We want a ready-to-fly camera quadcopter for indoor racing, a "tiny whoop" with ducted propellers. It's for club pilots and beginners who fly through gates in halls and living rooms, wearing video goggles. They hit walls and floors at up to 5 m/s, dozens of times a session, so it has to take that, and no blade may reach a wall or a hand from the side. It races in the 76 mm class (motor to motor, diagonally). Keep it inside 120 x 120 mm and 60 mm high with everything fitted, and under 50 g with the battery. Full throttle should lift at least 2.5 times its weight, and a pack should last three minutes.

It has to use the packs people already own: one high-voltage lithium cell, 3.8 V nominal and 4.35 V full, 450 mAh, 62 x 18 x 7 mm, with a PH 2.0 plug. Packs change without tools. The camera is the usual 14 mm analogue module with M2 side holes, sending to 5.8 GHz goggles. Pilots set its angle by hand, from level to at least 30 degrees up, and it must stay put. Setup is over micro USB without taking the craft apart. A broken motor must be replaceable without soldering.

Plan on 50,000 a year. It should cost us no more than 45 dollars to build, battery included. We have what most small-drone makers have: printers, saws and routers, sheet-metal and press work, lathes and mills, moulding and casting suppliers, finishing houses, a circuit-board line and hand assembly.

## Design

**What the crashes and the air ask for**

At 46 g all-up the weight is 0.45 N, so hover needs 0.11 N a rotor. If a ring gives about 5 mm, a 5 m/s crash means 5²/(2 × 0.005) = 2,500 m/s², or about 250 g, averaged over the stop. That is 115 N on the whole craft, 32 N from the 12.7 g cell and 7.5 N from a 3 g motor with its propeller. Full thrust is only 0.4 N a rotor, so crashes size the structure.

**1. Four ducts in one moulding**

The 76 mm diagonal puts the motors 53.7 mm apart. A 40 mm propeller in a 43.4 mm bore, with a ring 51.2 mm outside, leaves 2.5 mm between rings. A 45 mm propeller with the same gap would bring the duct walls to 12.7 mm from the centre, and the board between them needs 14.5.

- The ring is a hollow bumper with walls of about 1 mm. Blade tips stay 5.6 mm inside its outer edge.
- A foam bumper 8 mm thick round these rings would make the craft 121 mm wide, over the limit.
- A cut carbon plate with separate ducts adds parts and assembly, and so cost.
- The material is polypropylene. It bends where stiffer plastics crack, and polycarbonate would be about a third heavier.

**2. Motors hang under the spokes**

With upright motors the spokes stand in the wash. At 5 mm from the disc, air speed is about 1.24 times the disc's value below it and 0.76 times above it, so a spoke below has some 2.7 times the drag. I hang the motors and put the propellers underneath.

Each pad has five spokes 1.4 mm thick, split into two ribs. One spoke points inward and carries the motor's wires in its slot. Its ribs are 0.85 mm wide. A 7.5 N motor load over 15.9 mm spokes gives 1.5 × 15.9 / 2 = 12 N·mm each, about 22 MPa there, against a yield of about 30 MPa.

**3. Small direct-drive brushless motors**

Brushed motors are cheaper but wear out. Gears add mass and break. I use a nine-tooth stator under twelve magnets, at 15,000 rpm/V.

| | Needed | Available |
|---|---|---|
| Hover, 0.11 N | 0.7 W ideal, about 1.3 W at the shaft, 0.7 mN·m | 1.9 mN·m at 3 A |
| Full thrust, 0.4 N | 4.6 W ideal, about 9 W at the shaft, 2.6 mN·m | 3.2 mN·m at 5 A |

These assume half the shaft power is useful and about 33,000 rpm at full thrust, both still to be tested. Full throttle is for bursts.

Two 1 x 3 x 1 mm bearings stand 4.4 mm apart between centres. The propeller's cup fits over the bell, which keeps the blades close to the lower bearing. Thrust pushes the bell up against that bearing.

The laminations are 0.35 mm steel, six to a stack. Sheet of 0.2 mm would have about a third of the eddy loss but need ten or eleven plates. Cost decides.

**4. Propellers pressed on, with no screws**

The hub's boss has 0.07 mm interference on the 1 mm shaft, and thrust pushes it home. Nylon flows into the 0.7 mm blades and 0.4 mm trailing edges more easily than polycarbonate.

**5. Board turned 45 degrees between the ducts**

A 29 mm board set square has corners 20.5 mm from the centre, but the duct walls begin at 15.2 mm. Turned, its flat edges face the ducts with 0.7 mm to spare. Its standard 25.5 mm mount then falls on the craft's axes, where four posts fit between the ducts. Rubber grommets isolate the gyro. The canopy bears on the post tops, so the grommets are always squeezed by 0.2 mm a flange.

**6. Cell flat underneath, below the blades**

The cell is 18 mm wide and the blades come within 6.9 mm of the centre line, so it must lie below them. On edge under the same tray it would add 11 mm, making 62 mm, and the craft would stand on a 7 mm edge. Flat, it clears the blades by 4 mm.

It slides in from behind through two stretched silicone rings, up to a stop at the nose. A 12 x 22.4 mm window in the tray opens on the USB socket once the cell is out.

In a nose-first crash the cell's 32 N can peak at 64 N on that stop. It is 2.2 mm thick and sees 64 × 2.5 / 6.0 mm³ = 27 MPa at its root; 1.5 mm would give 58. Three ribs 2.5 mm high run along the spine behind it and keep that to 64 × 4.0 / 9.1 mm³ = 28 MPa. A single tapered rib would let it reach 95.

**7. Camera held by friction**

The camera sits in a pod between two canopy ears. Screws into its M2 side holes squeeze ear and pod together. Lugs end the travel at 0 and 35 degrees. A 10 N finger at the tail, 16 mm from the axis, gives 160 mN·m. Friction is estimated at 70, so the pod moves by hand.

**8. Wires and current**

- Each motor's three wires run down the spoke, through a notch in the duct wall and up into a plug under the board.
- The video board stands on pin headers above the flight board. A coax with slack for the tilt runs to an antenna in the pod's tail.
- Four 5 A controllers can draw 20 A. The cell gives 36 A at 80C.

**How each piece is made**

- Frame, canopy, pod, tray: injection-moulded PP. At 50,000 a year each earns its mould. Main walls stay between about 0.8 and 1.5 mm and have draft. The cell's nose stop, at 2.2 mm, the canopy's solid arch beside its windows, at up to about 2.5 mm, and the pod's nose round the lens, at up to nearly 4 mm, are thicker; the arch and the pod's nose must be cored against sink marks. The canopy and pod need slides for their side holes.
- Propellers: moulded PA6, one mould for each hand.
- Motor base and bell cap: turned from 7075, milled and anodised. Each part's seats and bore are cut in one chucking.
- Flux ring: turned free-cutting steel, blackened.
- Laminations: stamped in a progressive die and coated.
- Boards: FR4, with parts on both sides of the flight board.
- Bought: bearings, shafts, magnets, wire, camera, antenna, connectors, grommets, bands, screws and cell.

**Order of assembly**

1. Bond and wind the stators. Build the bells. Fit the bearings and stator to each base, pot the leads, then add bell, washer and retainer.
2. Solder the boards together and fit the grommets. Put the camera in its pod and the pod in the canopy.
3. Screw the motors under their pads from above and lay the leads in the spokes.
4. Lower the boards onto the posts and plug in the motors from below.
5. Screw on the canopy and push in the antenna.
6. Fit bands and power socket to the tray and screw it on from below.
7. Press on the propellers with the shafts backed, then fit the cell.

**Check against the brief**

Deeper duct walls, a reshaped bumper, the skid, the cell's catch with a stronger tail to the tray, a fuse, the coring of thick spots, and stronger spokes, ears, pod, nose stop and spine aren't in the model that follows yet. All of them hold up its release, and together they may add 4 g, a guess until they are drawn.

| Target | Verdict |
|---|---|
| 76 mm diagonal | Met |
| 120 x 120 mm | Met: 105 x 105 |
| 60 mm high | Met: 51, with the camera level and the antenna pointing up; the skid must add less than the 9 mm left |
| 50 g | To be weighed with the changes: 46 g as drawn; missed if they add the full 4 g, so they must stay under that |
| 2.5 times its weight | To be tested; 4 × 0.4 / 0.45 = 3.6 on a full cell, about 2.7 estimated once its voltage sags. At 50 g these fall to 3.3 and 2.5, so a current limit could make it a miss |
| Three minutes | To be tested; 0.8 × 0.45 Ah / 5.2 A gives 4.2 in hover, or about 3.7 at 50 g |
| 5 m/s crashes | Missed: by calculation the spokes go over PP's yield at the peak, and the ears do upside down; flat landings fall on the cell, and tail-first only the bands hold it; to be tested once these are mended. Nose stop and the spine behind it reach 27 and 28 MPa against about 30, too close on a guessed 5 mm, so both must be thickened |
| Blades guarded from the side | Walls: met at rest, tips 5.6 mm inside the ring; a 5 mm crash leaves 0.6 mm, to be tested. Hands: missed under the rim, where the tips hang 1 mm lower |
| Standard cell, no tools | No tools: met, it slides out by hand. Fit: 18 mm between lips 18.2 mm apart, so used packs must be tried, and the lips widened if they bind |
| Standard camera, 5.8 GHz video | Camera fits; radio to be tested |
| Tilt to 30 degrees | Met: 35; holding to be tested |
| USB without dismantling | Met, with the cell out: the window clears a 10.6 x 8.5 mm plug |
| Motor change without soldering | Met, but the canopy comes off and the board is lifted |
| 45 dollars | Not costed, and must be before release; served by the one-piece frame, four identical motors, thicker laminations and pressed propellers |

**Weak spots, and what must change**

- The PH plug and motor plugs run far above their steady ratings of 2 A and 1 A. There is no fuse, because a trip would drop the craft, so only pulling the plug ends a short; a fuse that carries the 20 A bursts and still blows on a short has to be worked out. The controllers still need a current limit, to be set by a test of the plugs' heat, which may cost thrust. Hover alone takes 5.2 A, so if the PH plug overheats there, the buyer must be asked to allow a bigger one.
- The crash loads are averages, and a springy stop can peak at twice as much. When a ring gives 5 mm, its duct wall can close the 1.7 mm tip gap and touch the blades. The bumper must be reshaped to crush without pushing that wall in so far.
- Blade tips hang 1 mm below the rim and the blades' roots 2 mm, so objects underneath, or a finger slid in under the ring, can touch them. The duct walls must reach below the whole blades, by a depth found with a test finger, while the outer rim stays above the cell's plug. Between the blades and the tray they have only 1.6 mm for it, so how they pass the tray has to be worked out.
- Flat landings fall on the cell and its bands, and stop shorter than 5 mm. In a tail-first crash only the bands hold the cell. A crushed pouch can catch fire, so the tray needs a skid that takes landings past the cell and a hand-opened catch behind it. Still to be worked out are how the skid carries 115 N and more round the cell to the frame, and a catch that holds a 64 N peak yet opens by hand.
- At twice their load the spokes reach 44 MPa, over PP's yield. Where the frame is lowest they already end only 0.4 mm above its rim, so how they can be made stronger has to be worked out together with the frame's arch.
- Upside down, the pod lands first and the ears see about 32 MPa, over PP's yield, and up to twice that at the peak. The pod's walls carry the same load and are no thicker, and the camera leaves no room to thicken them inward. How ears and pod can both stay under yield has to be worked out.
- The new catch will load the spine's tail as the stop loads its nose. The tail still has one tapered rib, with the power wires beside it, and must be made as strong as the thickened nose.
- The propeller's interference can vary from 0.02 to 0.115 mm. It isn't shown that the loosest carries 3.2 mN·m once the nylon has crept, or that the tightest spares the boss; if either fails its test, the bore needs a closer tolerance.

design.py (build123d, millimetres) builds the pieces and their assembly, and ends with product, the parts list, where each made piece names the folder of its shop programs. Its other words: bodies: what moves as one, the first standing still; joins: how the copies of a body hold; joints: a tree, each at 0 in the pose drawn; holds_by: the pair that keeps a setting, or hand, or load; stops: copies that meet at the end of a range; cables: drawn only; order: each copy with the way it comes from, and how far; show: about six seconds of the product at work; comes_out: pulls right out; in_place: wound, tied or threaded where it sits; yearly: how many are made in a year; spec: the ratings, loads, sizes and flows of such a product; drives: what moves each axis; balances: it walks, flies, swims or balances; tolerances: datums, sizes and fits that matter, by piece. Part 1 of 2:

FILE: design.py
import math
from functools import cache

from build123d import *


# ---- Layout
WHEELBASE = 76
ARM = WHEELBASE / 2
MOTOR_XY = ARM / math.sqrt(2)
STACK_PATTERN = 25.5  # the standard whoop board mount, turned 45 degrees
POST_R = STACK_PATTERN / math.sqrt(2)
DRAFT = 1
RIB_ARC, RIB_CLEAR = 24, 0.06  # the ribs of the moulded press fits: their width in degrees, and the play a side between them
# Each rotor: its corner, its hand (1 is anticlockwise from above), and the angle at which its first blade stands
ROTORS = {"front right": (-1, -1, 1, 28), "front left": (1, -1, -1, 66), "rear left": (1, 1, 1, 45), "rear right": (-1, 1, -1, 36)}

# ---- Frame
FRAME_WALL = 0.95
DUCT_R, RING_R = 21.7, 25.6
RIM_Z, CROWN_Z = 12.8, 18.4  # the level lower edge, and the top of the arched deck
ARCH_SPAN, ARCH_ACROSS, ARCH_ALONG = 50, 1.3, 3.2  # how far the deck has dropped at this distance from the centre
SHOULDER = [(0, 0), (0.15, 0.28), (0.55, 0.56), (1.25, 0.8), (2.2, 0.97), (3.3, 1.08)]  # the bumper's section: inset, share of the height
LIP = [(0, 0.9), (0.15, 0.4), (0.6, -0.05)]  # the intake's lip: flare, depth under the deck
END_NOTCH_R, SIDE_NOTCH_R = 8.6, 3.2
OVAL_Y, OVAL_LENGTH, OVAL_WIDTH = 33.4, 5.6, 3
PAD_R, PAD_Z, PAD_T, PAD_BORE = 5.8, 20, 1.4, 3.6
MOUNT_PCD, MOUNT_HOLE, LEAD_ANGLE = 6.6, 1.6, 210  # the standard 3 x M1.4 micro motor mount; where the rear left lead leaves it
SPOKES, SPOKE_SWEEP, SPOKE_OFFSET = 5, 7.6, 2.9
SPOKE_ROOT, SPOKE_TIP, RIB_W, SLOT_FROM, SLOT_TO = 3.6, 4.9, 1, 8, 19.7
DISH = [(22.3, 0), (17, 0.42), (11.5, 0.78), (PAD_R + 0.5, 1)]  # the spokes' arch: radius, share of the rise to the pad
DISH_SINK = 0.25
LEAD_NOTCH_W, LEAD_NOTCH_Z = 2.4, 15.7
APRON_Z, APRON_R = 11.8, 19.5  # the ducts' walls are deeper beside the bay
DUCT_FOOT = APRON_Z - 0.8  # where the ducts' draft starts
BAY_END_R = 3.6  # the bay's round ends about the posts
POST_FOOT, SEAT_Z, POST_TOP, POST_D, BOSS_D, PILOT_D, WEB_FROM = 13, 16.2, 19.8, 2.8, 3.4, 1.15, 15.6  # the board's posts
WEB_Z = SEAT_Z - FRAME_WALL / 2

# ---- Canopy
CANOPY_WALL = 1
# Level sections: z; the side lobe's reach and half width; the end lobe's reach and half width; the waist on the diagonal
CANOPY_ROWS = [
    (18.3, 23.5, 4.4, 23.3, 4.2, 16.3),
    (19.3, 23.0, 4.4, 22.8, 4.2, 16.1),
    (20.3, 21.8, 4.7, 21.4, 4.3, 15.8),
    (21.4, 19.2, 5.4, 18.6, 4.7, 15.4),
    (22.7, 15.9, 6.7, 15.5, 5.4, 14.9),
    (24.5, 13.6, 7.5, 12.8, 6.3, 14.5),
    (27.5, 12.2, 7.7, 10.9, 7.3, 14.0),
    (31.5, 11.3, 7.3, 9.8, 7.8, 13.3),
    (35.5, 10.7, 6.0, 8.3, 7.8, 12.1),
    (38.5, 10.2, 4.2, 6.1, 7.6, 10.4),
    (40.5, 9.6, 2.3, 3.5, 7.2, 8.4),
    (41.2, 8.6, 1.0, 1.7, 6.4, 6.6),
]
CANOPY_LEAN = 0.11  # its top leans forward, mm a mm
CHANNEL_HALF, CHANNEL_Z, CHANNEL_FULL_Z = 8, 24.9, 35.5
EAR_T = 0.9
WINDOW = [(6.6, 23.7), (6.9, 27), (5.7, 32), (2.9, 36.9), (-1.8, 39.4), (-5.9, 37.7), (-7.5, 32.5), (-7.7, 27.5), (-6.8, 23.7)]  # y, z
EAR_EDGE = [(14, 26), (2, 29.7), (-3.5, 32.1), (-14, 34.5)]  # y, z
HEAD_SEAT_Z, HEAD_BORE, HEAD_FLARE, SCREW_HOLE = 20.6, 2.9, 14, 1.6  # the screws' recesses open out by HEAD_FLARE degrees
LEAD_ARCH_R, LEAD_ARCH_Z = 14, 19.2
STOP_FROM, STOP_TO, STOP_ANGLE, STOP_H = 2.4, 4.7, 15, 0.8  # the lugs that end the camera's tilt: radii, half angle, height

# ---- Camera pod: x across, y backward along the line of sight, z up; the origin is on the tilt axis
PIVOT_Y, PIVOT_Z, TILT, TILT_MOST = -3, 37.3, 25, 35
POD_WALL = 0.8
# Sections: y, half width, height above, depth below, fullness (2 is an ellipse)
POD_ROWS = [(-8.6, 6.2, 6.2, 6.2, 2), (-7.7, 6.9, 6.9, 6.9, 2.05), (-5.2, 7.6, 7.7, 7.5, 2.7), (-2.2, 7.85, 8.2, 7.8, 3.5), (2, 7.88, 8.4, 7.8, 3.7), (6, 7.85, 8.3, 7.6, 3.6), (10.5, 6.6, 7.9, 6.5, 3), (14.5, 4.9, 7.4, 5, 2.7), (17.6, 3.4, 6.9, 4, 2.7)]
POD_BELLY = [(-2.3, -4.5), (4, -4.5), (8.5, 0), (19, 2.6)]  # y, z of its open underside
NOSE_BACK, TAIL_WALL_Y = -6.2, 15.8
PIVOT_HOLE, PIVOT_BOSS_D = 2.1, 4
TAIL_WINDOW_Y, TAIL_WINDOW = 10.6, (4.4, 3.6)
SCOOP_ROWS = [(-5.4, 8.1, 16), (0, 7.9, 16), (5.3, 7.85, 10), (8.8, 7.3, 4.5), (12, 6.4, 2.4)]  # the hollow in the crown that leads air to the tail's window: y, floor, radius
ANTENNA_D, ANTENNA_Y, ANTENNA_Z, ANTENNA_STUB, ANTENNA_SLEEVE, ANTENNA_WHIP = 2.3, 13.5, 4.4, 4.3, 8, 11.5  # each half is a quarter wave
ANTENNA_RIBS, ANTENNA_GRIP, COAX_D, COAX_SLIT = 6, 0.1, 0.8, 1

# ---- Camera: a 14 mm analog module
CAMERA_W, CAMERA_CORNER, CAMERA_HALF, SENSOR_T = 14, 4, 2.2, 0.8
LENS_D, LENS_Y, LENS_HEAD, LENS_THREAD, GLASS_D = 10.5, -9.1, 3.6, 8, 5.6

# ---- Propeller: z = 0 is the floor of its cup
PROP_R, BLADES = 20, 4
HUB_R, HUB_DEPTH, HUB_FLOOR = 6.35, 4.1, 1.1
HUB_GRIP, HUB_GRIP_DEPTH, HUB_FLARE = 0.06, 2.8, 0.04  # ribs midway between the blades steady the cup on the bell
PROP_BOSS_D, PROP_BOSS_H, PROP_GRIP = 3.4, 2.1, 0.07  # the boss is pressed on the 1 mm shaft, and carries the torque
PROP_BORE_BAND = 0.045  # the tolerance of its bore, either way
HUB_WINDOW = (2.2, 4.6, 1.8)  # inner and outer radius, width of the spokes between them
# Sections: radius, chord, pitch angle, height of mid-chord, thickness
BLADE_ROWS = [(5.6, 6, 45, 1.5, 1), (8.5, 7.5, 36, 1.7, 0.85), (12, 8.2, 28, 1.7, 0.7), (15.5, 7.4, 23, 1.5, 0.7), (18.2, 5.6, 20, 1.2, 0.7), (PROP_R - 0.1, 3.5, 19, 1, 0.7)]
BLADE_CAMBER, BLADE_NOSE, BLADE_TAIL = 0.05, 0.25, 0.3  # shares of the chord: the camber, the round nose, the tapered tail
BLADE_EDGE = 0.4

# ---- Motor 0802, 9 teeth and 12 poles: z = 0 is its mounting face, it hangs toward -z, its lead leaves along +x
MOTOR_Z = PAD_Z - PAD_T
BASE_D, BASE_T, SCALLOP_D, SCALLOP_AT = 9.6, 1.6, 5.6, 5.3
MOUNT_THREAD, MOUNT_PITCH, MOUNT_ANGLES = 1.4, 0.3, (60, 180, 300)
SEAT_LEAD, GLUE_GAP = 0.1, 0.015  # lead-in chamfers, and the play a side of glued seats
COLLAR_D, TUBE_D, TUBE_END, TUBE_BORE = 4.6, 3.8, -5.4, 2.4
BEARING_D, BEARING_W, RACE_D = 3, 1, 1.8  # the seats take a 681 ball bearing
SEAT_D = BEARING_D + 2 * GLUE_GAP  # they are bonded in with retaining compound
SHAFT_D, SHAFT_LENGTH, SHAFT_TOP = 1, 10, 0.9
TEETH, PLATES, PLATE_T, STACK_TOP = 9, 6, 0.35, -2.9
STATOR_D, YOKE_D, TOOTH_W, SHOE_T, SLOT_MOUTH, STATOR_BORE = 8.2, 4.8, 0.8, 0.4, 0.7, 3.88
SLOT_CORNER, SLOT_RUN_OUT = 0.18, 0.2
KEY_NOTCH_D = 0.4  # the stacking mandrel's key keeps the plates' slots in line while they are bonded
COIL_FROM, COIL_TO, COIL_END = 2.5, 3.5, 0.7
POLES, AIR_GAP, MAGNET_ARC, MAGNET_H = 12, 0.15, 29.7, 2.6  # the magnets fill the ring side by side, and so space each other
MAGNET_SEAT = STACK_TOP - (PLATES * PLATE_T + MAGNET_H) / 2  # the flux ring's shoulder, on which they stand
BELL_D, BELL_BORE, BELL_NECK, BELL_RIM, BELL_END = 10.5, 9.3, 9.3, -1.9, -7
LEDGE_D, LEDGE_W = 9, 0.6  # the rib that forms the shoulder, between the magnets' seat and the cap's
CAP_FLANGE, CAP_SPIGOT, CAP_CHAMFER, CAP_HUB_D, CAP_LAND_D, CAP_LAND_H = 0.5, 0.5, 0.2, 2.8, 1.7, 0.2
CAP_BORE = 0.985  # reamed: the shaft is pressed in
CAP_WINDOW_R, CAP_WINDOW_W, CAP_WINDOW_ARC = 3, 2.4, 56
WASHER_T, RETAINER_D, RETAINER_T = 0.1, 2, 0.5
SPLICE_FROM, SPLICE_AT, SPLICE_TO, SPLICE_Z = 3.4, 4.8, 7.4, -0.7
SLEEVE_D, SLEEVE_BORE, SLEEVE_PITCH, TAIL_D, POTTING_INSET = 0.85, 0.55, 0.9, 0.4, 0.1

# ---- Boards. The flight board's own x points at the rear left motor
BOARD_W, BOARD_T, EAR_R, EAR_HOLE, EAR_THROAT = 29, 1, 3, 3.8, 3
DAMPER_D, DAMPER_FLANGE, DAMPER_SQUEEZE = 5, 1.3, 0.2
BOARD_Z = SEAT_Z + DAMPER_FLANGE
SOCKET_AT = (12, 4.5)  # out from the centre, and along the edge toward the side posts
SOCKET_PITCH, SOCKET_W, SOCKET_D, SOCKET_H, SOCKET_HOLE = 1.25, 5.5, 3.2, 4.2, 0.5  # the 1.25 mm PicoBlade pattern
PLUG_W, PLUG_D, PLUG_H, PLUG_OUT, PLUG_GRIP = 4.2, 2.2, 4.2, 1.2, 0.04
HEADER_X, HEADER_W, HEADER_PITCH, HEADER_PINS, HEADER_HOLE, HEADER_GAP = 9, 2, 1.27, 7, 0.65, 3
VTX_W, VTX_FRONT, VTX_BACK, VTX_T, VTX_CORNER = 21.4, -6.5, 8.3, 0.8, 2.5
VTX_Z = BOARD_Z + BOARD_T + HEADER_GAP
CAMERA_SOCKET_Y, COAX_AT = -1, (5.6, 5.4)
COAX_TURN = 45  # the antenna's plug points at the canopy's rear opening
UFL_BASE, UFL_BASE_T, UFL_D, UFL_H, UFL_MATED, UFL_ARM = 2.6, 0.35, 2, 1.25, 2.4, 3  # the U.FL coaxial pair
CHIP_Y, CHIP_L, CHIP_W, CHIP_H = 0.4, 9.7, 4.4, 1.1  # the display chip's TSSOP 28 body
CAPACITOR_D, CAPACITOR_LENGTH, CAPACITOR_PITCH, CAPACITOR_LEG, CAPACITOR_WIRE, CAPACITOR_HOLE = 5, 9, 2, 1.6, 0.5, 0.7
BED_L, BED_W, BED_T, BED_H = 7, 4, 0.3, 1.2  # the adhesive between the capacitor and the chip that it lies on
CAPACITOR_DROP = CHIP_H + BED_T + CAPACITOR_D / 2
POWER_AT, POWER_HOLE = (2.3, 9.2), 1.4
USB_Y, BUTTON_Y, RX_AT = -6.5, 5.9, (-2.6, -10.4)
USB_W, USB_D, USB_H = 7.5, 2.6, 5  # an upright micro USB socket

# ---- Cell and its mount
CELL_L, CELL_W, CELL_H, CELL_EDGE = 62, 18, 7, 1.6
BAND_T, BAND_GRIP, BAND_W, BAND_Y = 1, 0.4, 3, 13.4
BAND_FREE_D, BAND_FREE_T = 12.5, 1.2  # the stock ring; round cell and tray it is stretched by a quarter
TRAY_T, TRAY_THIN, TRAY_HALF, TRAY_LIP, TRAY_EAR_R, TRAY_SEAT_T = 1.5, 0.9, 8.8, 3, 2.4, 0.9
TRAY_WINDOW = (12, 22.4)  # it clears the largest micro USB overmould, 10.6 x 8.5
NOSE_STOP_H, NOSE_STOP_T, NOSE_STOP_PLAY = 4.5, 2.2, 0.1  # the wall that the cell is pushed up to
RIB_H, NOSE_RIB_PITCH, TRAY_GUSSET = 2.5, 2.6, 2  # the ribs on the tray's back; the roots of its side arms
CELL_Z = BAND_T - BAND_GRIP
TRAY_Z = CELL_Z + CELL_H
TRAY_TOP = TRAY_Z + TRAY_THIN  # at the bands and under the power socket
TRAY_SINK = POST_FOOT - TRAY_Z - TRAY_SEAT_T
PH_W, PH_H, PH_LENGTH, PH_PITCH, PH_OUT = 6, 4.6, 7, 2, 2  # JST PH 2.0
PH_Y, PH_PLAY = 30.4, 0.1  # the socket is clipped onto the tray's tail, above the cell's way out
CLIP_W, CLIP_BARB, CLIP_H, CLIP_WINDOW, CRADLE_H, CRADLE_LIP = 3, 0.4, 1, 1, 1.4, 0.45
SPINE_HALF = PH_W / 2 + PH_PLAY + TRAY_THIN

BOTTOM = (Align.CENTER, Align.CENTER, Align.MIN)
TOP = (Align.CENTER, Align.CENTER, Align.MAX)


def polar(radius, angle, z=0):
    return Vector(radius * math.cos(math.radians(angle)), radius * math.sin(math.radians(angle)), z)


def drafted(height, angle=DRAFT):
    return height * math.tan(math.radians(angle))


def closed_curve(points, steps=None):
    """A smooth closed curve through points."""
    knots = [0]
    for step in steps or [1] * len(points):
        knots.append(knots[-1] + step)
    return Wire([Edge.make_spline(points, periodic=True, parameters=knots)])


def skinned(*runs):
    """A solid through runs of closed curves, smooth within each run; the first and the last curve are flat."""
    faces = [face for run in runs for face in Shell.make_loft(run).faces()]
    return Solid(Shell([Face(runs[0][0]), *faces, Face(runs[-1][-1])])).fix()


def both_sides(shape):
    return [shape, shape.mirror(Plane.YZ)]


def all_four(shape):
    """A feature of the rear left duct, at each of the four ducts."""
    return [s for half in both_sides(shape) for s in (half, half.mirror(Plane.XZ))]


def turned(*profile):
    """A round piece from its half section (radius, z)."""
    with BuildPart() as part:
        with BuildSketch(Plane.XZ):
            Polygon(*profile, align=None)
        revolve(axis=Axis.Z)
    return part.part


def grip_ribs(d, grip, count, length):
    """Ribs along z that grip a part of diameter d in a bore that clears it; they ramp off at the top, where it comes in."""
    face, wall = (d - grip) / 2, d / 2 + RIB_CLEAR
    with BuildPart() as rib:
        with BuildSketch(Plane.XZ):
            Polygon((face, 0), (wall + 0.2, 0), (wall + 0.2, length), (wall, length), (face, length - 0.6), align=None)
        revolve(axis=Axis.Z, revolution_arc=RIB_ARC)
    with BuildPart() as part:
        with PolarLocations(0, count, 180 / count - RIB_ARC / 2):
            add(rib.part)
    return part.part


def ring(outer, bore, height):
    return turned((bore / 2, 0), (outer / 2, 0), (outer / 2, height), (bore / 2, height))


# ================================================================ Frame


def deck_z(x, y):
    return CROWN_Z - ARCH_ACROSS * (x / ARCH_SPAN) ** 2 - ARCH_ALONG * (y / ARCH_SPAN) ** 2


def bumper_line(inset, height):
    """The frame's outline, set in: four rings joined by four notches, at height(x, y)."""
    reach = lambda r: MOTOR_XY + math.sqrt((RING_R + r) ** 2 - MOTOR_XY**2)
    bearing = lambda a, b: math.degrees(math.atan2(b.Y - a.Y, b.X - a.X))
    notches = [(polar(reach(r), 90 * k), r) for k, r in enumerate([SIDE_NOTCH_R, END_NOTCH_R] * 2)]
    edges = []
    for k, (notch, r) in enumerate(notches):
        before, motor, following = polar(ARM, 90 * k - 45), polar(ARM, 90 * k + 45), notches[(k + 1) % 4][0]
        for centre, radius, a, b, way, steps in ((notch, r + inset, before, motor, -1, 8), (motor, RING_R - inset, notch, following, 1, 16)):
            start = bearing(centre, a)
            turn = way * ((way * (bearing(centre, b) - start)) % 360)
            points = [centre + polar(radius, start + turn * i / steps) for i in range(steps + 1)]
            edges.append(Edge.make_spline([Vector(p.X, p.Y, height(p.X, p.Y)) for p in points], parameters=list(range(steps + 1))))
    return Wire(edges)


def duct_line(radius, height):
    """A circle about the rear left motor, at height(x, y)."""
    points = [polar(ARM, 45) + polar(radius, 81 + 15 * i) for i in range(24)]
    return closed_curve([Vector(p.X, p.Y, height(p.X, p.Y)) for p in points])


@cache
def frame_body(wall=0):
    """The bumper and the arched deck as one cushion; with a wall, the hollow under them."""
    foot = RIM_Z - 0.3 * wall
    levels = [bumper_line(inset + wall * (1 - 0.6 * share**2), lambda x, y, s=share: foot + s * (deck_z(x, y) - wall - foot)) for inset, share in SHOULDER]
    cushion = skinned(levels, [levels[-1], bumper_line(SHOULDER[-1][0] + wall, lambda x, y: CROWN_Z + 2)])
    span = 1.2 * ARCH_SPAN
    drop = lambda i, sag: sag * (span / ARCH_SPAN) ** 2 * (1 if i else -1)
    arch = Face.make_bezier_surface([[(i * span, j * span, CROWN_Z - 1.25 * wall - drop(i, ARCH_ACROSS) - drop(j, ARCH_ALONG)) for j in (-1, 0, 1)] for i in (-1, 0, 1)])
    return cushion.cut(Solid.extrude(arch, (0, 0, 12))).solid()


def duct_bore():
    """The air's way through the rear left ring, with its rounded lip."""
    lip = [duct_line(DUCT_R + flare, lambda x, y, d=depth: deck_z(x, y) - d) for flare, depth in LIP]
    mouth = duct_line(DUCT_R + drafted(CROWN_Z - DUCT_FOOT), lambda x, y: DUCT_FOOT)
    return skinned([mouth, lip[0]], lip, [lip[-1], duct_line(DUCT_R + 1, lambda x, y: CROWN_Z + 1)])


def duct_wall(wall=FRAME_WALL):
    """The drafted outside of the rear left duct's wall."""
    rise = CROWN_Z + 1 - DUCT_FOOT
    return Solid.make_cone(DUCT_R + wall, DUCT_R + wall + drafted(rise), rise, Plane(polar(ARM, 45, DUCT_FOOT), x_dir=(1, 1, 0)))


def dish(drop=0, wider=0):
    """All that lies under the arch of the rear left spokes, lowered by drop."""
    height = lambda share: lambda x, y: (deck_z(x, y) - DISH_SINK) * (1 - share) + PAD_Z * share - drop
    rings = [duct_line(r + wider * (share == 0), height(share)) for r, share in DISH]
    return skinned([duct_line(DISH[0][0] + wider, lambda x, y: DUCT_FOOT - 1 - drop), rings[0]], rings)


def spoke_place(k=0):
    """Spoke k of the rear left duct, with x along it; spoke 0 carries the motor's lead."""
    return Pos(polar(ARM, 45)) * Rot(0, 0, 225 + SPOKE_SWEEP + k * 360 / SPOKES) * Pos(0, -SPOKE_OFFSET)


def tapered_slot(x0, r0, x1, r1):
    """A slot along x between two round ends."""
    a = math.degrees(math.acos((r0 - r1) / (x1 - x0)))
    p = [Vector(x0, 0) + polar(r0, a), Vector(x0, 0) + polar(r0, -a), Vector(x1, 0) + polar(r1, -a), Vector(x1, 0) + polar(r1, a)]
    return Face(Wire([Edge.make_three_point_arc(p[0], (x0 - r0, 0), p[1]), Edge.make_line(p[1], p[2]), Edge.make_three_point_arc(p[2], (x1 + r1, 0), p[3]), Edge.make_line(p[3], p[0])]))


def spider():
    """The rear left motor pad on its five split spokes."""
    centre, reach = polar(ARM, 45), DUCT_R + 2
    half = lambda x: (SPOKE_ROOT + (SPOKE_TIP - SPOKE_ROOT) * (x - SLOT_FROM) / (DUCT_R - SLOT_FROM)) / 2
    with BuildSketch() as plan:
        with Locations(centre):
            Circle(PAD_R)
        with Locations(*[spoke_place(k) for k in range(SPOKES)]):
            Polygon((2, -half(2)), (reach, -half(reach)), (reach, half(reach)), (2, half(2)), align=None)
        fillet([v for v in plan.vertices() if abs((Vector(v) - centre).length - PAD_R) < 0.01], 1.2)
        with Locations(*[spoke_place(k) for k in range(1, SPOKES)]):
            add(tapered_slot(SLOT_FROM, half(SLOT_FROM) - RIB_W, SLOT_TO, half(SLOT_TO) - RIB_W), mode=Mode.SUBTRACT)
        with Locations(spoke_place()):
            add(tapered_slot(SLOT_FROM, half(SLOT_FROM) - 0.85 * RIB_W, reach, half(reach) - 0.85 * RIB_W), mode=Mode.SUBTRACT)
        with Locations(centre):
            Circle(PAD_BORE / 2, mode=Mode.SUBTRACT)
            with PolarLocations(MOUNT_PCD / 2, 3, LEAD_ANGLE + MOUNT_ANGLES[0]):
                Circle(MOUNT_HOLE / 2, mode=Mode.SUBTRACT)
    with BuildPart() as part:
        add(dish())
        add(dish(PAD_T, 0.15), mode=Mode.SUBTRACT)
        extrude(plan.sketch, PAD_Z + 1, mode=Mode.INTERSECT)
    return part.part


def bay_plan(more=0):
    """The board's bay, before the ducts' walls are taken out of it."""
    with BuildSketch() as plan:
        Rectangle(STACK_PATTERN + 2 * (BAY_END_R + more), STACK_PATTERN + 2 * (BAY_END_R + more), rotation=45)
        fillet(plan.vertices(), BAY_END_R + more)
    return plan.sketch


def lead_notch():
    """Where the rear left motor's lead passes the duct's wall."""
    return spoke_place() * Solid.make_box(3, LEAD_NOTCH_W, 4, Plane((DUCT_R - 1.2, -LEAD_NOTCH_W / 2, LEAD_NOTCH_Z)))


QUARTER = Solid.make_box(2 * ARM, 2 * ARM, 2 * PAD_Z)


@cache
def frame_quarter():
    """The rear left quarter of the frame."""
    with BuildPart() as hollow:
        add(frame_body(FRAME_WALL) & QUARTER.translate((-1, -1, 0)))
        add(duct_wall(), mode=Mode.SUBTRACT)
        extrude(Plane.XY.offset(SEAT_Z - FRAME_WALL) * bay_plan(FRAME_WALL), CROWN_Z, mode=Mode.SUBTRACT)  # the bay's end walls
        # Ribs tie the duct's wall to the bumper at the outer spokes
        with Locations(polar(ARM, 45, RIM_Z + 0.3)):
            with PolarLocations(RING_R - 2, 2, 225 + 2 * 360 / SPOKES, 2 * 360 / SPOKES):
                Box(5, 0.7, 6, align=BOTTOM, mode=Mode.SUBTRACT)
    with BuildPart() as bay:
        extrude(Plane.XY.offset(APRON_Z) * bay_plan(), CROWN_Z - APRON_Z + 0.5)
        add(duct_wall(), mode=Mode.SUBTRACT)
    with BuildPart() as apron:
        with Locations((0, 0, APRON_Z)):
            Cone(APRON_R - 1.5, APRON_R, RIM_Z - APRON_Z + 0.1, align=BOTTOM)
        add(duct_wall(), mode=Mode.INTERSECT)
    # Four posts on webs between the ducts: the dampers and the canopy above, the tray below
    with BuildPart() as posts:
        with BuildSketch(Plane.XY.offset(SEAT_Z)):
            add(bay_plan(FRAME_WALL / 2))
            with PolarLocations(ARM, 4, 45):
                Circle(DUCT_R + FRAME_WALL / 2, mode=Mode.SUBTRACT)
            Rectangle(2 * WEB_FROM, 2 * WEB_FROM, mode=Mode.SUBTRACT)
        extrude(amount=-FRAME_WALL)
        with Locations((0, 0, SEAT_Z - 0.1)):
            with PolarLocations(POST_R, 2, 0, 180):
                Cone(POST_D / 2 + 0.04, POST_D / 2, POST_TOP - SEAT_Z + 0.1, align=BOTTOM)
                Cone(BOSS_D / 2 - 0.1, BOSS_D / 2, SEAT_Z - 0.1 - POST_FOOT, align=TOP)
        for z, flip in ((POST_TOP, 180), (POST_FOOT, 0)):  # cored right through, from both ends, for the thread-forming screws
            with Locations(*[Pos(polar(POST_R, a, z)) * Rot(flip, 0, 0) for a in (0, 90)]):
                Cone(PILOT_D / 2, PILOT_D / 2 - 0.04, abs(z - WEB_Z), align=BOTTOM, mode=Mode.SUBTRACT)
        add(QUARTER, mode=Mode.INTERSECT)
    with BuildPart() as part:
        add(frame_body() & QUARTER)
        add(hollow.part, mode=Mode.SUBTRACT)
        add(bay.part, mode=Mode.SUBTRACT)
        add(apron.part)
        add(duct_bore(), mode=Mode.SUBTRACT)
        with BuildSketch(Plane.XY.offset(RIM_Z)):
            with Locations((0, OVAL_Y)):
                Ellipse(OVAL_WIDTH / 2, OVAL_LENGTH / 2)
        extrude(amount=CROWN_Z - RIM_Z, mode=Mode.SUBTRACT)
        add(lead_notch(), mode=Mode.SUBTRACT)
        add([spider(), posts.part])
    return part.part.solid()


@cache
def make_frame():
    with BuildPart() as part:
        add(all_four(frame_quarter()))
    return part.part


# ================================================================ Canopy


def canopy_section(z, side, side_half, end, end_half, waist):
    """A level section of the canopy: four lobes with hollow flanks between them."""
    setback = lambda reach: 0.12 + 0.011 * max(reach - 8, 0) ** 2  # how far a lobe's corners lie behind its tip
    a, b = Vector(side - setback(side), side_half), Vector(end_half, end - setback(end))
    bow = polar(waist - (a.X + a.Y + b.X + b.Y) / math.sqrt(8), 45)
    flank = [a + (b - a) * t + bow * (4 * t * (1 - t)) for t in (0, 0.2, 0.5, 0.8, 1)]
    quarter = [Vector(side, 0), Vector(side - setback(side) / 4, side_half * 0.55), *flank, Vector(end_half * 0.55, end - setback(end) / 4)]
    half = quarter + [Vector(0, end)] + [Vector(-p.X, p.Y) for p in quarter[:0:-1]]
    lean = -CANOPY_LEAN * max(z - CHANNEL_Z, 0)
    return closed_curve([Vector(way * p.X, way * p.Y + lean, z) for way in (1, -1) for p in half], [1, 1, 1.2, 1.6, 1.6, 1.2, 1, 1] * 4)


def camera_channel():
    """The U that the pod swings in."""
    top = CANOPY_ROWS[-1][0] + 10
    mouth = CHANNEL_HALF + drafted(top - CHANNEL_FULL_Z, DRAFT / 2)
    with BuildPart() as part:
        with BuildSketch(Plane.XZ):
            with BuildLine():
                Bezier((-CHANNEL_HALF, CHANNEL_FULL_Z), (-CHANNEL_HALF + 0.1, CHANNEL_Z + 4), (-4.5, CHANNEL_Z), (0, CHANNEL_Z))
                Polyline((-CHANNEL_HALF, CHANNEL_FULL_Z), (-mouth, top), (0, top))
                mirror(about=Plane.YZ)
            make_face()
        extrude(amount=POST_R, both=True)
    return part.part


def side_window(reach=10):
    """The left window, as deep as its ear."""
    with BuildPart() as part:
        with BuildSketch(Plane.YZ.offset(CHANNEL_HALF + EAR_T)):
            with BuildLine():
                Spline(*WINDOW)
                Line(WINDOW[-1], WINDOW[0])
            make_face()
        extrude(amount=reach, dir=(1, 0, 0))
    return part.part


def pivot_pin(y=0, z=0, reach=CHANNEL_HALF + 2):
    """The left pivot screw's way."""
    return Solid.make_cylinder(PIVOT_HOLE / 2, reach - CAMERA_W / 2 + 0.5, Plane((CAMERA_W / 2 - 0.5, y, z), z_dir=(1, 0, 0)))


def stop_lug():
    """Under the left pivot; its flanks are radial, so the pod's notch meets them flat."""
    with BuildPart() as part:
        with BuildSketch(Plane.YZ.offset(CHANNEL_HALF - STOP_H)):
            with Locations((PIVOT_Y, PIVOT_Z)):
                Polygon(*[polar(r, side * STOP_ANGLE - 90) for r, side in ((STOP_FROM, -1), (STOP_TO, -1), (STOP_TO, 1), (STOP_FROM, 1))], align=None)
        extrude(amount=STOP_H + EAR_T / 2, dir=(1, 0, 0))
    return part.part


@cache
def canopy_outside():
    with BuildPart() as part:
        add(Solid.make_loft([canopy_section(*row) for row in CANOPY_ROWS]))
        add([camera_channel(), *both_sides(side_window())], mode=Mode.SUBTRACT)
        with Locations((0, 0, HEAD_SEAT_Z)):
            with PolarLocations(POST_R, 4):
                Cone(HEAD_BORE / 2, HEAD_BORE / 2 + drafted(4, HEAD_FLARE), 4, align=BOTTOM, mode=Mode.SUBTRACT)
    return part.part


def lead_arches():
    """The gaps under the canopy's flanks."""
    return [Solid.make_cylinder(LEAD_ARCH_R, 6, Plane(polar(12.5, a, LEAD_ARCH_Z - LEAD_ARCH_R), z_dir=polar(1, a))) for a in range(45, 360, 90)]


@cache
def canopy_room():
    rows, top = [], CANOPY_ROWS[-1][0] + 1.3
    for before, (z, side, side_half, end, end_half, waist), after in zip(CANOPY_ROWS[:1] + CANOPY_ROWS, CANOPY_ROWS[:-2], CANOPY_ROWS[1:]):
        inward = Vector(after[0] - before[0], before[1] - after[1]).normalized() * CANOPY_WALL
        rows.append((z - inward.Y, side - inward.X, side_half - 0.8 * CANOPY_WALL, end - inward.X, end_half - 0.8 * CANOPY_WALL, waist - CANOPY_WALL))
    with BuildPart() as cheek:  # above the ear's lower edge the arch is solid
        with BuildSketch(Plane.YZ.offset(CHANNEL_HALF + 0.1)):
            with BuildLine():
                Spline(*EAR_EDGE)
                Polyline(EAR_EDGE[-1], (EAR_EDGE[-1][0], top), (EAR_EDGE[0][0], top), EAR_EDGE[0])
            make_face()
        extrude(amount=8, dir=(1, 0, 0))
        add(Solid.make_box(8, 28, 8, Plane((CHANNEL_HALF - 1, -14, CHANNEL_FULL_Z - 0.5))))
    with BuildPart() as part:
        add(Solid.make_loft([canopy_section(*row) for row in rows]))
        add(both_sides(cheek.part), mode=Mode.SUBTRACT)
        with Locations((0, 0, POST_TOP)):
            with PolarLocations(POST_R, 4):
                Cone(DAMPER_D / 2 - 0.2, DAMPER_D / 2, 4, align=BOTTOM, mode=Mode.SUBTRACT)
    return part.part


def canopy_screw_holes():
    return [Solid.make_cylinder(SCREW_HOLE / 2, HEAD_SEAT_Z - POST_TOP, Plane(polar(POST_R, 90 * k, POST_TOP))) for k in range(4)]


@cache
def make_canopy():
    with BuildPart() as part:
        add(canopy_outside())
        add(canopy_room(), mode=Mode.SUBTRACT)
        add([*lead_arches(), *canopy_screw_holes(), *both_sides(pivot_pin(PIVOT_Y, PIVOT_Z))], mode=Mode.SUBTRACT)
        add(both_sides(stop_lug()))
    return part.part


# ================================================================ Camera pod, camera and antenna


def pod_points(y, half, above, below, fullness, angles):
    reach = lambda p: (abs(p.X) ** fullness + abs(p.Y) ** fullness) ** (-1 / fullness)
    return [Vector(half * reach(p) * p.X, y, (above if p.Y > 0 else below) * reach(p) * p.Y) for p in (polar(1, a) for a in angles)]


def pod_belly(half=10):
    """What is cut away under the pod."""
    with BuildPart() as part:
        with BuildSketch(Plane.YZ):
            Polygon(*POD_BELLY, (POD_BELLY[-1][0], -10), (POD_BELLY[0][0], -10), align=None)
        extrude(amount=half, both=True)
    return part.part


def tail_window(top=10):
    with BuildPart() as part:
        with BuildSketch(Plane.XY.offset(5)):
            with Locations((0, TAIL_WINDOW_Y)):
                RectangleRounded(*TAIL_WINDOW, 1.2)
        extrude(amount=top - 5)
    return part.part


def scoop(drop=0):
    """What the scoop takes out of the pod's crown, lowered by drop."""
    return Solid.make_loft([Wire.make_circle(r + drop, Plane((0, y, floor + r), x_dir=(0, 0, 1), z_dir=(0, 1, 0))) for y, floor, r in SCOOP_ROWS])


def lens_bore(reach=4):
    return Solid.make_cylinder(LENS_D / 2 + 0.05, reach, Plane((0, NOSE_BACK, 0), z_dir=(0, -1, 0)))


ANTENNA_SEAT = Plane((0, ANTENNA_Y, ANTENNA_Z), x_dir=(1, 0, 0), z_dir=(0, 1, 0))
# Behind the tail the antenna is bent up, so that it lies level at the drawn tilt
ANTENNA_BEND = Axis((0, ANTENNA_Y + ANTENNA_STUB, ANTENNA_Z + ANTENNA_D), (1, 0, 0))
ANTENNA_MAST = Pos(ANTENNA_BEND.position) * Rot(TILT, 0, 0) * Pos(0, 0, -ANTENNA_D) * Rot(-90, 0, 0)


def antenna_boss():
    """The antenna's seat hangs from the tail's roof; its front wall is the shoulder that the antenna stops on."""
    wall = ANTENNA_D / 2 + RIB_CLEAR + POD_WALL
    with BuildPart() as part:
        with BuildSketch(Plane.XY.offset(ANTENNA_Z - wall)):
            with Locations((0, ANTENNA_Y - POD_WALL)):
                Rectangle(2 * wall, ANTENNA_STUB + POD_WALL, align=(Align.CENTER, Align.MIN))
        extrude(amount=3 * wall, taper=-DRAFT)
    return part.part


def coax_slit():
    """The coax is laid into the seat from below, so that its plug needn't pass the bore."""
    with BuildPart() as part:
        with BuildSketch(Plane.XY.offset(ANTENNA_Z + COAX_D / 2 + 0.1)):
            with Locations((0, ANTENNA_Y - POD_WALL - 0.5)):
                Rectangle(COAX_SLIT, ANTENNA_STUB + POD_WALL + 1, align=(Align.CENTER, Align.MIN))
        extrude(amount=-ANTENNA_Z, taper=-DRAFT)
    return part.part


def antenna_bore(reach=5):
    bore = Solid.make_cylinder(ANTENNA_D / 2 + RIB_CLEAR, reach)
    return Location(ANTENNA_SEAT) * bore.cut(grip_ribs(ANTENNA_D, ANTENNA_GRIP, ANTENNA_RIBS, ANTENNA_STUB - 0.3)).solid()


@cache
def pod_outside():
    with BuildPart() as part:
        add(Solid.make_loft([closed_curve(pod_points(*row, range(270, 630, 15))) for row in POD_ROWS]))
        with BuildSketch(Plane.YZ):
            Circle(PIVOT_BOSS_D / 2)
        extrude(amount=CHANNEL_HALF, both=True)
        add([pod_belly(), tail_window()], mode=Mode.SUBTRACT)
        add(scoop(), mode=Mode.SUBTRACT)
    return part.part


@cache
def pod_room():
    """The camera's bay, open below, with the notches in which the canopy's stop lugs run."""
    def arch(y, half, above, below, fullness):
        points = pod_points(y, half - POD_WALL, above - POD_WALL, below, fullness + 0.2, range(0, 181, 15))
        feet = [p + Vector(math.copysign(drafted(9, DRAFT / 2), p.X), 0, -9) for p in (points[-1], points[0])]
        return Wire([Edge.make_spline(points, parameters=list(range(len(points)))), *Wire.make_polygon([points[-1], *feet, points[0]], close=False).edges()])

    front = POD_BELLY[0][0]
    with BuildPart() as part:
        add(Solid.make_loft([arch(*row) for row in POD_ROWS[2:]]))
        with BuildSketch(Plane.YZ):
            Polygon((front, 10), (front - drafted(20), -10), (TAIL_WALL_Y + drafted(20), -10), (TAIL_WALL_Y, 10), align=None)
        extrude(amount=10, both=True, mode=Mode.INTERSECT)
        add([scoop(POD_WALL - 0.05), antenna_boss()], mode=Mode.SUBTRACT)
        add(coax_slit())
        with BuildSketch(Plane.XZ.offset(-NOSE_BACK)):
            with BuildLine():
                r = LENS_D / 2 + 0.1
                ThreePointArc((-r, 0), (0, r), (r, 0))
                Polyline((r, 0), (r + drafted(9), -9), (-r - drafted(9), -9), (-r, 0))
            make_face()
        extrude(amount=NOSE_BACK)
        with BuildSketch(Plane.YZ):
            Polygon((0, 0), polar(2 * STOP_TO, -STOP_ANGLE - 90), polar(2 * STOP_TO, TILT_MOST + STOP_ANGLE - 90), align=None)
            Circle(STOP_FROM - 0.3, mode=Mode.SUBTRACT)
        extrude(amount=CHANNEL_HALF + 0.5, both=True)
    return part.part


@cache
def make_camera_pod():
    with BuildPart() as part:
        add(pod_outside())
        add(pod_room(), mode=Mode.SUBTRACT)
        add([lens_bore(), antenna_bore(), *both_sides(pivot_pin())], mode=Mode.SUBTRACT)
    return part.part


def make_camera_body():
    with BuildPart() as part:
        with BuildSketch(Plane.XZ):
            RectangleRounded(CAMERA_W, CAMERA_W, CAMERA_CORNER)
            Circle(LENS_THREAD / 2, mode=Mode.SUBTRACT)
        extrude(amount=CAMERA_HALF, both=True)
        with BuildSketch(Plane.YZ):
            Circle(1)  # M2 side holes
        extrude(amount=CAMERA_W, both=True, mode=Mode.SUBTRACT)
    return part.part


def make_camera_sensor():
    with BuildPart() as part:
        with BuildSketch(Plane.XZ.offset(-CAMERA_HALF)):
            RectangleRounded(CAMERA_W - 0.4, CAMERA_W - 0.4, CAMERA_CORNER)
        extrude(amount=-SENSOR_T)
        with Locations((0, CAMERA_HALF, 0)):
            Box(5.4, 2.8, 4.6)  # the sensor in front, its processor behind
    return part.part


def make_camera_lens():
    """z is the line of sight."""
    front, r = -LENS_Y, LENS_D / 2
    return turned((2, 0), (LENS_THREAD / 2, 0), (LENS_THREAD / 2, front - LENS_HEAD), (r, front - LENS_HEAD), (r, front - 0.3), (r - 0.3, front), (r - 1.6, front), (GLASS_D / 2, front - 0.7), (GLASS_D / 2, front - 2), (2, front - 2))


def make_camera_glass():
    with BuildPart() as part:
        with BuildSketch(Plane.XZ):
            with BuildLine():
                Polyline((0, 1.9), (0, 0), (GLASS_D / 2, 0), (GLASS_D / 2, 1.2))
                TangentArc((0, 1.9), (GLASS_D / 2, 1.2), tangent=(1, 0))
            make_face()
        revolve(axis=Axis.Z)
    return part.part


def make_antenna_sleeve():
    r = ANTENNA_D / 2
    with BuildPart() as part:
        add(Location(ANTENNA_SEAT) * turned((0, 0), (r - 0.3, 0), (r, 0.5), (r, ANTENNA_STUB), (0, ANTENNA_STUB)))
        with BuildSketch(ANTENNA_SEAT.offset(ANTENNA_STUB)):
            Circle(r)
        revolve(axis=ANTENNA_BEND, revolution_arc=TILT)
        add(ANTENNA_MAST * turned((0, 0), (r, 0), (r, ANTENNA_SLEEVE - 0.2), (r - 0.2, ANTENNA_SLEEVE), (0.35, ANTENNA_SLEEVE), (0.35, ANTENNA_SLEEVE + 1), (0, ANTENNA_SLEEVE + 1)))
    return part.part


def make_antenna_whip():
    return turned((0, 0), (0.3, 0), (0.3, ANTENNA_WHIP), (0, ANTENNA_WHIP))


# ================================================================ Propellers


def blade_point(row, x, side=0):
    """A point of a blade's aerofoil: x runs from 0, the leading edge, to 1; side is 1 above, -1 below and 0 on the camber line.
    The nose is an ellipse and the tail a parabola; the thickness is laid off along the mould's pull."""
    radius, chord, pitch, height, thickness = row
    camber = Vector(0, (0.5 - x) * chord, 4 * BLADE_CAMBER * chord * x * (1 - x)).rotate(Axis.X, pitch)
    nose, tail = max(0, 1 - abs(x) / BLADE_NOSE), max(0, 1 - (1 - x) / BLADE_TAIL)
    half = (thickness * math.sqrt(1 - nose**2) - (thickness - BLADE_EDGE) * tail**2) / 2
    return camber + Vector(radius, 0, height + side * half / math.cos(math.radians(pitch)))


def blade_section(row, steps=10):
    """From the trailing edge under the blade, round its nose, and back over its top."""
    points = [blade_point(row, (k / steps) ** 2, 1 if k > 0 else -1) for k in range(-steps, steps + 1)]
    return Wire([Edge.make_spline(points, parameters=list(range(len(points)))), Edge.make_line(points[-1], points[0])])


@cache
def make_propeller_ccw():
    bore, boss, cup = (SHAFT_D - PROP_GRIP) / 2, PROP_BOSS_D / 2, BELL_D / 2 + RIB_CLEAR
    with BuildPart() as part:
        # The cup's floor stops on the bell cap, and the thrust pushes it home
        add(turned((bore + 0.15, 0), (cup, 0), (cup, HUB_GRIP_DEPTH), (cup + HUB_FLARE, HUB_DEPTH), (HUB_R, HUB_DEPTH), (HUB_R - drafted(HUB_DEPTH + HUB_FLOOR, 0.6), -HUB_FLOOR),
                   (boss + 0.3, -HUB_FLOOR), (boss - 0.2, -PROP_BOSS_H), (bore, -PROP_BOSS_H), (bore, -0.25)))
        add(grip_ribs(BELL_D, HUB_GRIP, BLADES, HUB_GRIP_DEPTH))
        with PolarLocations(0, BLADES):
            add(Solid.make_loft([blade_section(row) for row in BLADE_ROWS]))
        with BuildSketch() as windows:
            Circle(HUB_WINDOW[1])
            Circle(HUB_WINDOW[0], mode=Mode.SUBTRACT)
            with PolarLocations(HUB_R / 2, 3):
                Rectangle(HUB_R, HUB_WINDOW[2], mode=Mode.SUBTRACT)
            fillet(windows.vertices(), 0.7)
        extrude(amount=-PROP_BOSS_H, mode=Mode.SUBTRACT)
    return part.part


def make_propeller_cw():
    with BuildPart() as part:
        add(make_propeller_ccw())
        mirror(about=Plane.XZ, mode=Mode.REPLACE)
    return part.part


# ================================================================ Motor


def make_motor_base():
    seat, bore, lead = SEAT_D / 2, TUBE_BORE / 2, SEAT_LEAD
    with BuildPart() as part:
        add(turned((seat + lead, 0), (BASE_D / 2, 0), (BASE_D / 2, -BASE_T), (COLLAR_D / 2, -BASE_T), (COLLAR_D / 2, STACK_TOP), (TUBE_D / 2, STACK_TOP),
                   (TUBE_D / 2, TUBE_END + lead), (TUBE_D / 2 - lead, TUBE_END), (seat + lead, TUBE_END), (seat, TUBE_END + lead), (seat, TUBE_END + BEARING_W),
                   (bore, TUBE_END + BEARING_W), (bore, -BEARING_W), (seat, -BEARING_W), (seat, -lead)))
        with BuildSketch():
            with PolarLocations(SCALLOP_AT, 3):
                Circle(SCALLOP_D / 2)
            with PolarLocations(MOUNT_PCD / 2, 3, MOUNT_ANGLES[0]):
                Circle(MOUNT_THREAD / 2)
        extrude(amount=-BASE_T, mode=Mode.SUBTRACT)
    return part.part


def stator_slot():
    """One winding slot, along +x, with its mouth running out past the rim."""
    with BuildSketch() as slot:
        Circle(STATOR_D / 2 - SHOE_T)
        Circle(YOKE_D / 2, mode=Mode.SUBTRACT)
        Polygon((0, 0), polar(STATOR_D, -180 / TEETH), polar(STATOR_D, 180 / TEETH), align=None, mode=Mode.INTERSECT)
        with PolarLocations(STATOR_D / 4, 2, -180 / TEETH, 720 / TEETH):
            Rectangle(STATOR_D / 2, TOOTH_W, mode=Mode.SUBTRACT)
        fillet(slot.vertices(), SLOT_CORNER)
        with Locations((STATOR_D / 2 + SLOT_RUN_OUT, 0)):
            Rectangle(1, SLOT_MOUTH, align=(Align.MAX, Align.CENTER))
    return slot.sketch


def make_lamination():
    with BuildPart() as part:
        with BuildSketch():
            Circle(STATOR_D / 2)
            Circle(STATOR_BORE / 2, mode=Mode.SUBTRACT)
            with Locations((STATOR_BORE / 2, 0)):
                Circle(KEY_NOTCH_D / 2, mode=Mode.SUBTRACT)
            with PolarLocations(0, TEETH, 180 / TEETH):
                add(stator_slot(), mode=Mode.SUBTRACT)
        extrude(amount=PLATE_T)
    return part.part


SPLICES = [Location(Plane((SPLICE_FROM, k * SLEEVE_PITCH, SPLICE_Z), x_dir=(0, 1, 0), z_dir=(1, 0, 0))) for k in (-1, 0, 1)]


def phase_tails():
    """Each phase's two ends, twisted: they rise from the coils and turn outward to their solder joint."""
    foot = STACK_TOP + 0.1
    with BuildPart() as part:
        with Locations(*SPLICES):
            with Locations((0, 0, -TAIL_D - 0.3)):
                Cylinder(SLEEVE_BORE / 2 + 0.01, SPLICE_AT - SPLICE_FROM + TAIL_D + 0.3, align=BOTTOM)
        with Locations((SPLICE_FROM - TAIL_D, 0, foot)):
            with GridLocations(0, SLEEVE_PITCH, 1, 3):
                Cylinder(TAIL_D / 2, SPLICE_Z - foot, align=BOTTOM)
    return part.solids()


def make_winding():
    """Nine coils, the links between them, and the phases' ends rising to the lead."""
    stack = PLATES * PLATE_T
    with BuildPart() as coil:
        for x in (COIL_FROM, COIL_TO):
            with BuildSketch(Plane((x, 0, STACK_TOP - stack / 2), x_dir=(0, 1, 0), z_dir=(1, 0, 0))):
                width = 2 * x * math.tan(math.pi / TEETH) - 0.25
                RectangleRounded(width, stack + 2 * COIL_END, 0.4 * width)
        loft()
        with Locations((COIL_FROM, 0, STACK_TOP - stack / 2)):
            Box(STATOR_D, TOOTH_W + 0.04, stack + 0.04, mode=Mode.SUBTRACT)
    with BuildPart() as part:
        with PolarLocations(0, TEETH):
            add(coil.part)
        with Locations((0, 0, STACK_TOP + COIL_END - 0.25)):
            add(ring(2 * COIL_FROM + 0.8, 2 * COIL_FROM + 0.2, 0.35))
        add(phase_tails())
    return part.part


def make_lead_sleeve():
    """One is shrunk over each phase's solder joint."""
    return ring(SLEEVE_D, SLEEVE_BORE, SPLICE_TO - SPLICE_FROM)


def make_lead_potting():
    """Epoxy fills the base's scallop round the three sleeves, and takes the pull of the lead."""
    with BuildPart() as part:
        with BuildSketch(Plane.XY.offset(-POTTING_INSET)):
            Circle(BASE_D / 2 - POTTING_INSET)
            with Locations((SCALLOP_AT, 0)):
                Circle(SCALLOP_D / 2, mode=Mode.INTERSECT)
        extrude(amount=2 * POTTING_INSET - BASE_T)
        add(phase_tails(), mode=Mode.SUBTRACT)
        with Locations(*SPLICES):
            Cylinder(SLEEVE_D / 2, SPLICE_TO - SPLICE_FROM, align=BOTTOM, mode=Mode.SUBTRACT)
    return part.part


def make_bell_cap():
    spigot, plate, land = BELL_NECK / 2 - GLUE_GAP, BELL_END + CAP_FLANGE + CAP_SPIGOT, TUBE_END - CAP_LAND_H
    with BuildPart() as part:
        add(turned((CAP_BORE / 2, BELL_END), (BELL_D / 2 - CAP_CHAMFER, BELL_END), (BELL_D / 2, BELL_END + CAP_CHAMFER), (BELL_D / 2, BELL_END + CAP_FLANGE), (spigot, BELL_END + CAP_FLANGE),
                   (spigot, plate - SEAT_LEAD), (spigot - SEAT_LEAD, plate), (CAP_HUB_D / 2, plate), (CAP_HUB_D / 2, land), (CAP_LAND_D / 2, land), (CAP_LAND_D / 2, TUBE_END),
                   (CAP_BORE / 2 + SEAT_LEAD, TUBE_END), (CAP_BORE / 2, TUBE_END - SEAT_LEAD)))
        with BuildSketch(Plane.XY.offset(BELL_END)):
            with PolarLocations(0, 3, MOUNT_ANGLES[0]):
                SlotArc(Edge.make_circle(CAP_WINDOW_R, start_angle=-CAP_WINDOW_ARC / 2, end_angle=CAP_WINDOW_ARC / 2), CAP_WINDOW_W)
        extrude(amount=plate - BELL_END, mode=Mode.SUBTRACT)
    return part.part


def make_flux_ring():
    seat, ledge = BELL_END + CAP_FLANGE, MAGNET_SEAT - LEDGE_W
    return turned((BELL_NECK / 2, seat), (BELL_D / 2, seat), (BELL_D / 2, BELL_RIM), (BELL_BORE / 2, BELL_RIM), (BELL_BORE / 2, MAGNET_SEAT),
                  (LEDGE_D / 2, MAGNET_SEAT), (LEDGE_D / 2, ledge), (BELL_NECK / 2, ledge))


def make_magnet():
    inner, outer = STATOR_D / 2 + AIR_GAP, BELL_BORE / 2 - GLUE_GAP
    with BuildPart() as part:
        with BuildSketch(Plane.XZ):
            with Locations((inner, MAGNET_SEAT)):
                Rectangle(outer - inner, MAGNET_H, align=(Align.MIN, Align.MIN))
        revolve(axis=Axis.Z, revolution_arc=MAGNET_ARC)
    return part.part


def make_bearing_outer():
    return ring(BEARING_D, RACE_D + 0.08, BEARING_W)


def make_bearing_inner():
    return ring(RACE_D, SHAFT_D, BEARING_W)


def make_shaft():
    r = SHAFT_D / 2
    return turned((0, 0), (r - 0.1, 0), (r, 0.1), (r, SHAFT_LENGTH - 0.1), (r - 0.1, SHAFT_LENGTH), (0, SHAFT_LENGTH))


def make_thrust_washer():
    return ring(RACE_D, SHAFT_D + 0.05, WASHER_T)


def make_retainer():
    return ring(RETAINER_D, SHAFT_D - 0.02, RETAINER_T)


def make_screw(d, length, head_d, head_h):
    """A cross-recessed micro screw; the origin is under its head."""
    with BuildPart() as part:
        Cylinder(head_d / 2, head_h, align=BOTTOM)
        fillet(part.edges().sort_by(Axis.Z)[-1], 0.5 * head_h)
        add(turned((0, 0), (0, -length), (0.38 * d, -length), (d / 2, 0.12 * d - length), (d / 2, 0)))
        for plane in (Plane.XZ, Plane.YZ):
            with BuildSketch(plane):
                Polygon((-0.3 * head_d, head_h), (-0.08 * head_d, 0.1), (0.08 * head_d, 0.1), (0.3 * head_d, head_h), align=None)
            extrude(amount=0.07 * head_d, both=True, mode=Mode.SUBTRACT)
    return part.part

# ================================================================ Boards and what is soldered to them

BOARD_PLACE = Pos(0, 0, BOARD_Z) * Rot(0, 0, 45)
SOCKET_PINS = [-SOCKET_PITCH, 0, SOCKET_PITCH]
HEADER_YS = [(k - (HEADER_PINS - 1) / 2) * HEADER_PITCH for k in range(HEADER_PINS)]
CAPACITOR_LEGS = [(CAPACITOR_LENGTH / 2 + CAPACITOR_LEG, CHIP_Y + side * CAPACITOR_PITCH / 2) for side in (-1, 1)]


def on_board(x, y):
    """A place in the aircraft's plan, in the flight board's own axes."""
    return Vector(x, y).rotate(Axis.Z, -45)


def socket_place(sx, sy):
    """The socket of the motor at that corner: it hangs under the flight board, with x along the edge."""
    at = Vector(SOCKET_AT[0], -SOCKET_AT[1]).rotate(Axis.Z, 45)
    return Location(Plane((sx * at.X, sy * at.Y, BOARD_Z), x_dir=(-sy, sx, 0), z_dir=(0, 0, -1)))


def socket_pins(sx, sy):
    return [on_board(p.X, p.Y) for p in ((socket_place(sx, sy) * Pos(x, 0)).position for x in SOCKET_PINS)]


def flight_board_outline():
    with BuildSketch() as plan:
        Rectangle(BOARD_W, BOARD_W)
        with PolarLocations(POST_R, 4, 45):
            Circle(EAR_R)
        fillet(plan.vertices(), 1)
        with PolarLocations(POST_R, 4, 45):  # the dampers slide in from the corners
            Circle(EAR_HOLE / 2, mode=Mode.SUBTRACT)
            Rectangle(2 * EAR_R, EAR_THROAT, align=(Align.MIN, Align.CENTER), mode=Mode.SUBTRACT)
    return plan.sketch


def make_flight_board():
    with BuildPart() as part:
        with BuildSketch():
            add(flight_board_outline())
            with Locations(*[p for sx, sy, *_ in ROTORS.values() for p in socket_pins(sx, sy)]):
                Circle(SOCKET_HOLE / 2, mode=Mode.SUBTRACT)
            with Locations(*[on_board(side * HEADER_X, y) for side in (-1, 1) for y in HEADER_YS]):
                Circle(HEADER_HOLE / 2, mode=Mode.SUBTRACT)
            with Locations(*[on_board(*leg) for leg in CAPACITOR_LEGS]):
                Circle(CAPACITOR_HOLE / 2, mode=Mode.SUBTRACT)
            with Locations(*[on_board(side * POWER_AT[0], POWER_AT[1]) for side in (-1, 1)]):
                Circle(POWER_HOLE / 2, mode=Mode.SUBTRACT)
        extrude(amount=BOARD_T)
    return part.part


def video_board_outline():
    with BuildSketch() as plan:
        with Locations((0, (VTX_FRONT + VTX_BACK) / 2)):
            RectangleRounded(VTX_W, VTX_BACK - VTX_FRONT, VTX_CORNER)
    return plan.sketch


def make_video_board():
    with BuildPart() as part:
        with BuildSketch():
            add(video_board_outline())
            with Locations(*[(side * HEADER_X, y) for side in (-1, 1) for y in HEADER_YS]):
                Circle(HEADER_HOLE / 2, mode=Mode.SUBTRACT)
            with Locations(*[(x, CAMERA_SOCKET_Y) for x in SOCKET_PINS]):
                Circle(SOCKET_HOLE / 2, mode=Mode.SUBTRACT)
        extrude(amount=VTX_T)
    return part.part


def socket_shell():
    """The keyed shell that takes a 1.25 mm plug from +z."""
    with BuildPart() as part:
        Box(SOCKET_W, SOCKET_D, SOCKET_H, align=BOTTOM)
        with Locations((0, 0, SOCKET_H + PLUG_OUT - PLUG_H)):
            Box(PLUG_W, PLUG_D, PLUG_H, align=BOTTOM, mode=Mode.SUBTRACT)
            with Locations((0, SOCKET_D / 2, 0)):
                Box(1.6, SOCKET_D, PLUG_H, align=BOTTOM, mode=Mode.SUBTRACT)
    return part.part


def make_motor_socket():
    with BuildPart() as part:
        add(socket_shell())
        with Locations(*[(x, 0) for x in SOCKET_PINS]):
            Cylinder(SOCKET_HOLE / 2 - 0.04, BOARD_T + 0.4, align=TOP)
    return part.part


CAMERA_MOUTH = Pos(0, 0.7, SOCKET_D / 2) * Rot(90, 0, 0)


def make_camera_socket():
    """The same socket lying down, its mouth toward -y."""
    with BuildPart() as part:
        add(CAMERA_MOUTH * socket_shell())
        with Locations(*[(x, 0) for x in SOCKET_PINS]):
            Cylinder(SOCKET_HOLE / 2 - 0.04, VTX_T + 0.4, align=TOP)
    return part.part


def make_plug():
    """Drawn where it sits in the socket's shell."""
    with BuildPart() as part:
        with Locations((0, 0, SOCKET_H + PLUG_OUT)):
            Box(PLUG_W + PLUG_GRIP, PLUG_D + PLUG_GRIP, PLUG_H, align=TOP)
            Box(SOCKET_W - 0.4, PLUG_D, 0.6, align=TOP)
            with Locations((0, PLUG_D / 2, 0)):
                Box(1.4, 0.8, PLUG_H, align=TOP)
    return part.part


def make_header():
    with BuildPart() as part:
        Box(HEADER_W, HEADER_PINS * HEADER_PITCH, HEADER_GAP, align=BOTTOM)
        with Locations(*[(0, y, -BOARD_T - 0.4) for y in HEADER_YS]):
            Cylinder(HEADER_HOLE / 2 - 0.05, BOARD_T + HEADER_GAP + VTX_T + 1.2, align=BOTTOM)
    return part.part


def make_antenna_socket():
    with BuildPart() as part:
        Box(UFL_BASE, UFL_BASE, UFL_BASE_T, align=BOTTOM)
        Cylinder(UFL_D / 2, UFL_H, align=BOTTOM)
        chamfer(part.edges().sort_by(Axis.Z)[-1], 0.15)
    return part.part


def make_antenna_plug():
    """Drawn where it sits on the socket; the coax leaves along +y."""
    with BuildPart() as part:
        with Locations((0, 0, UFL_MATED)):
            Cylinder(UFL_BASE / 2, UFL_MATED - UFL_BASE_T, align=TOP)
            Box(COAX_D + 0.5, UFL_ARM, COAX_D + 0.3, align=(Align.CENTER, Align.MIN, Align.MAX))
        Cylinder((UFL_D - PLUG_GRIP) / 2, UFL_H, align=BOTTOM, mode=Mode.SUBTRACT)
    return part.part


def make_display_chip():
    """z = 0 is the board's underside. Its legs are left off"""
    with BuildPart() as part:
        Box(CHIP_L, CHIP_W, CHIP_H, align=TOP)
    return part.part
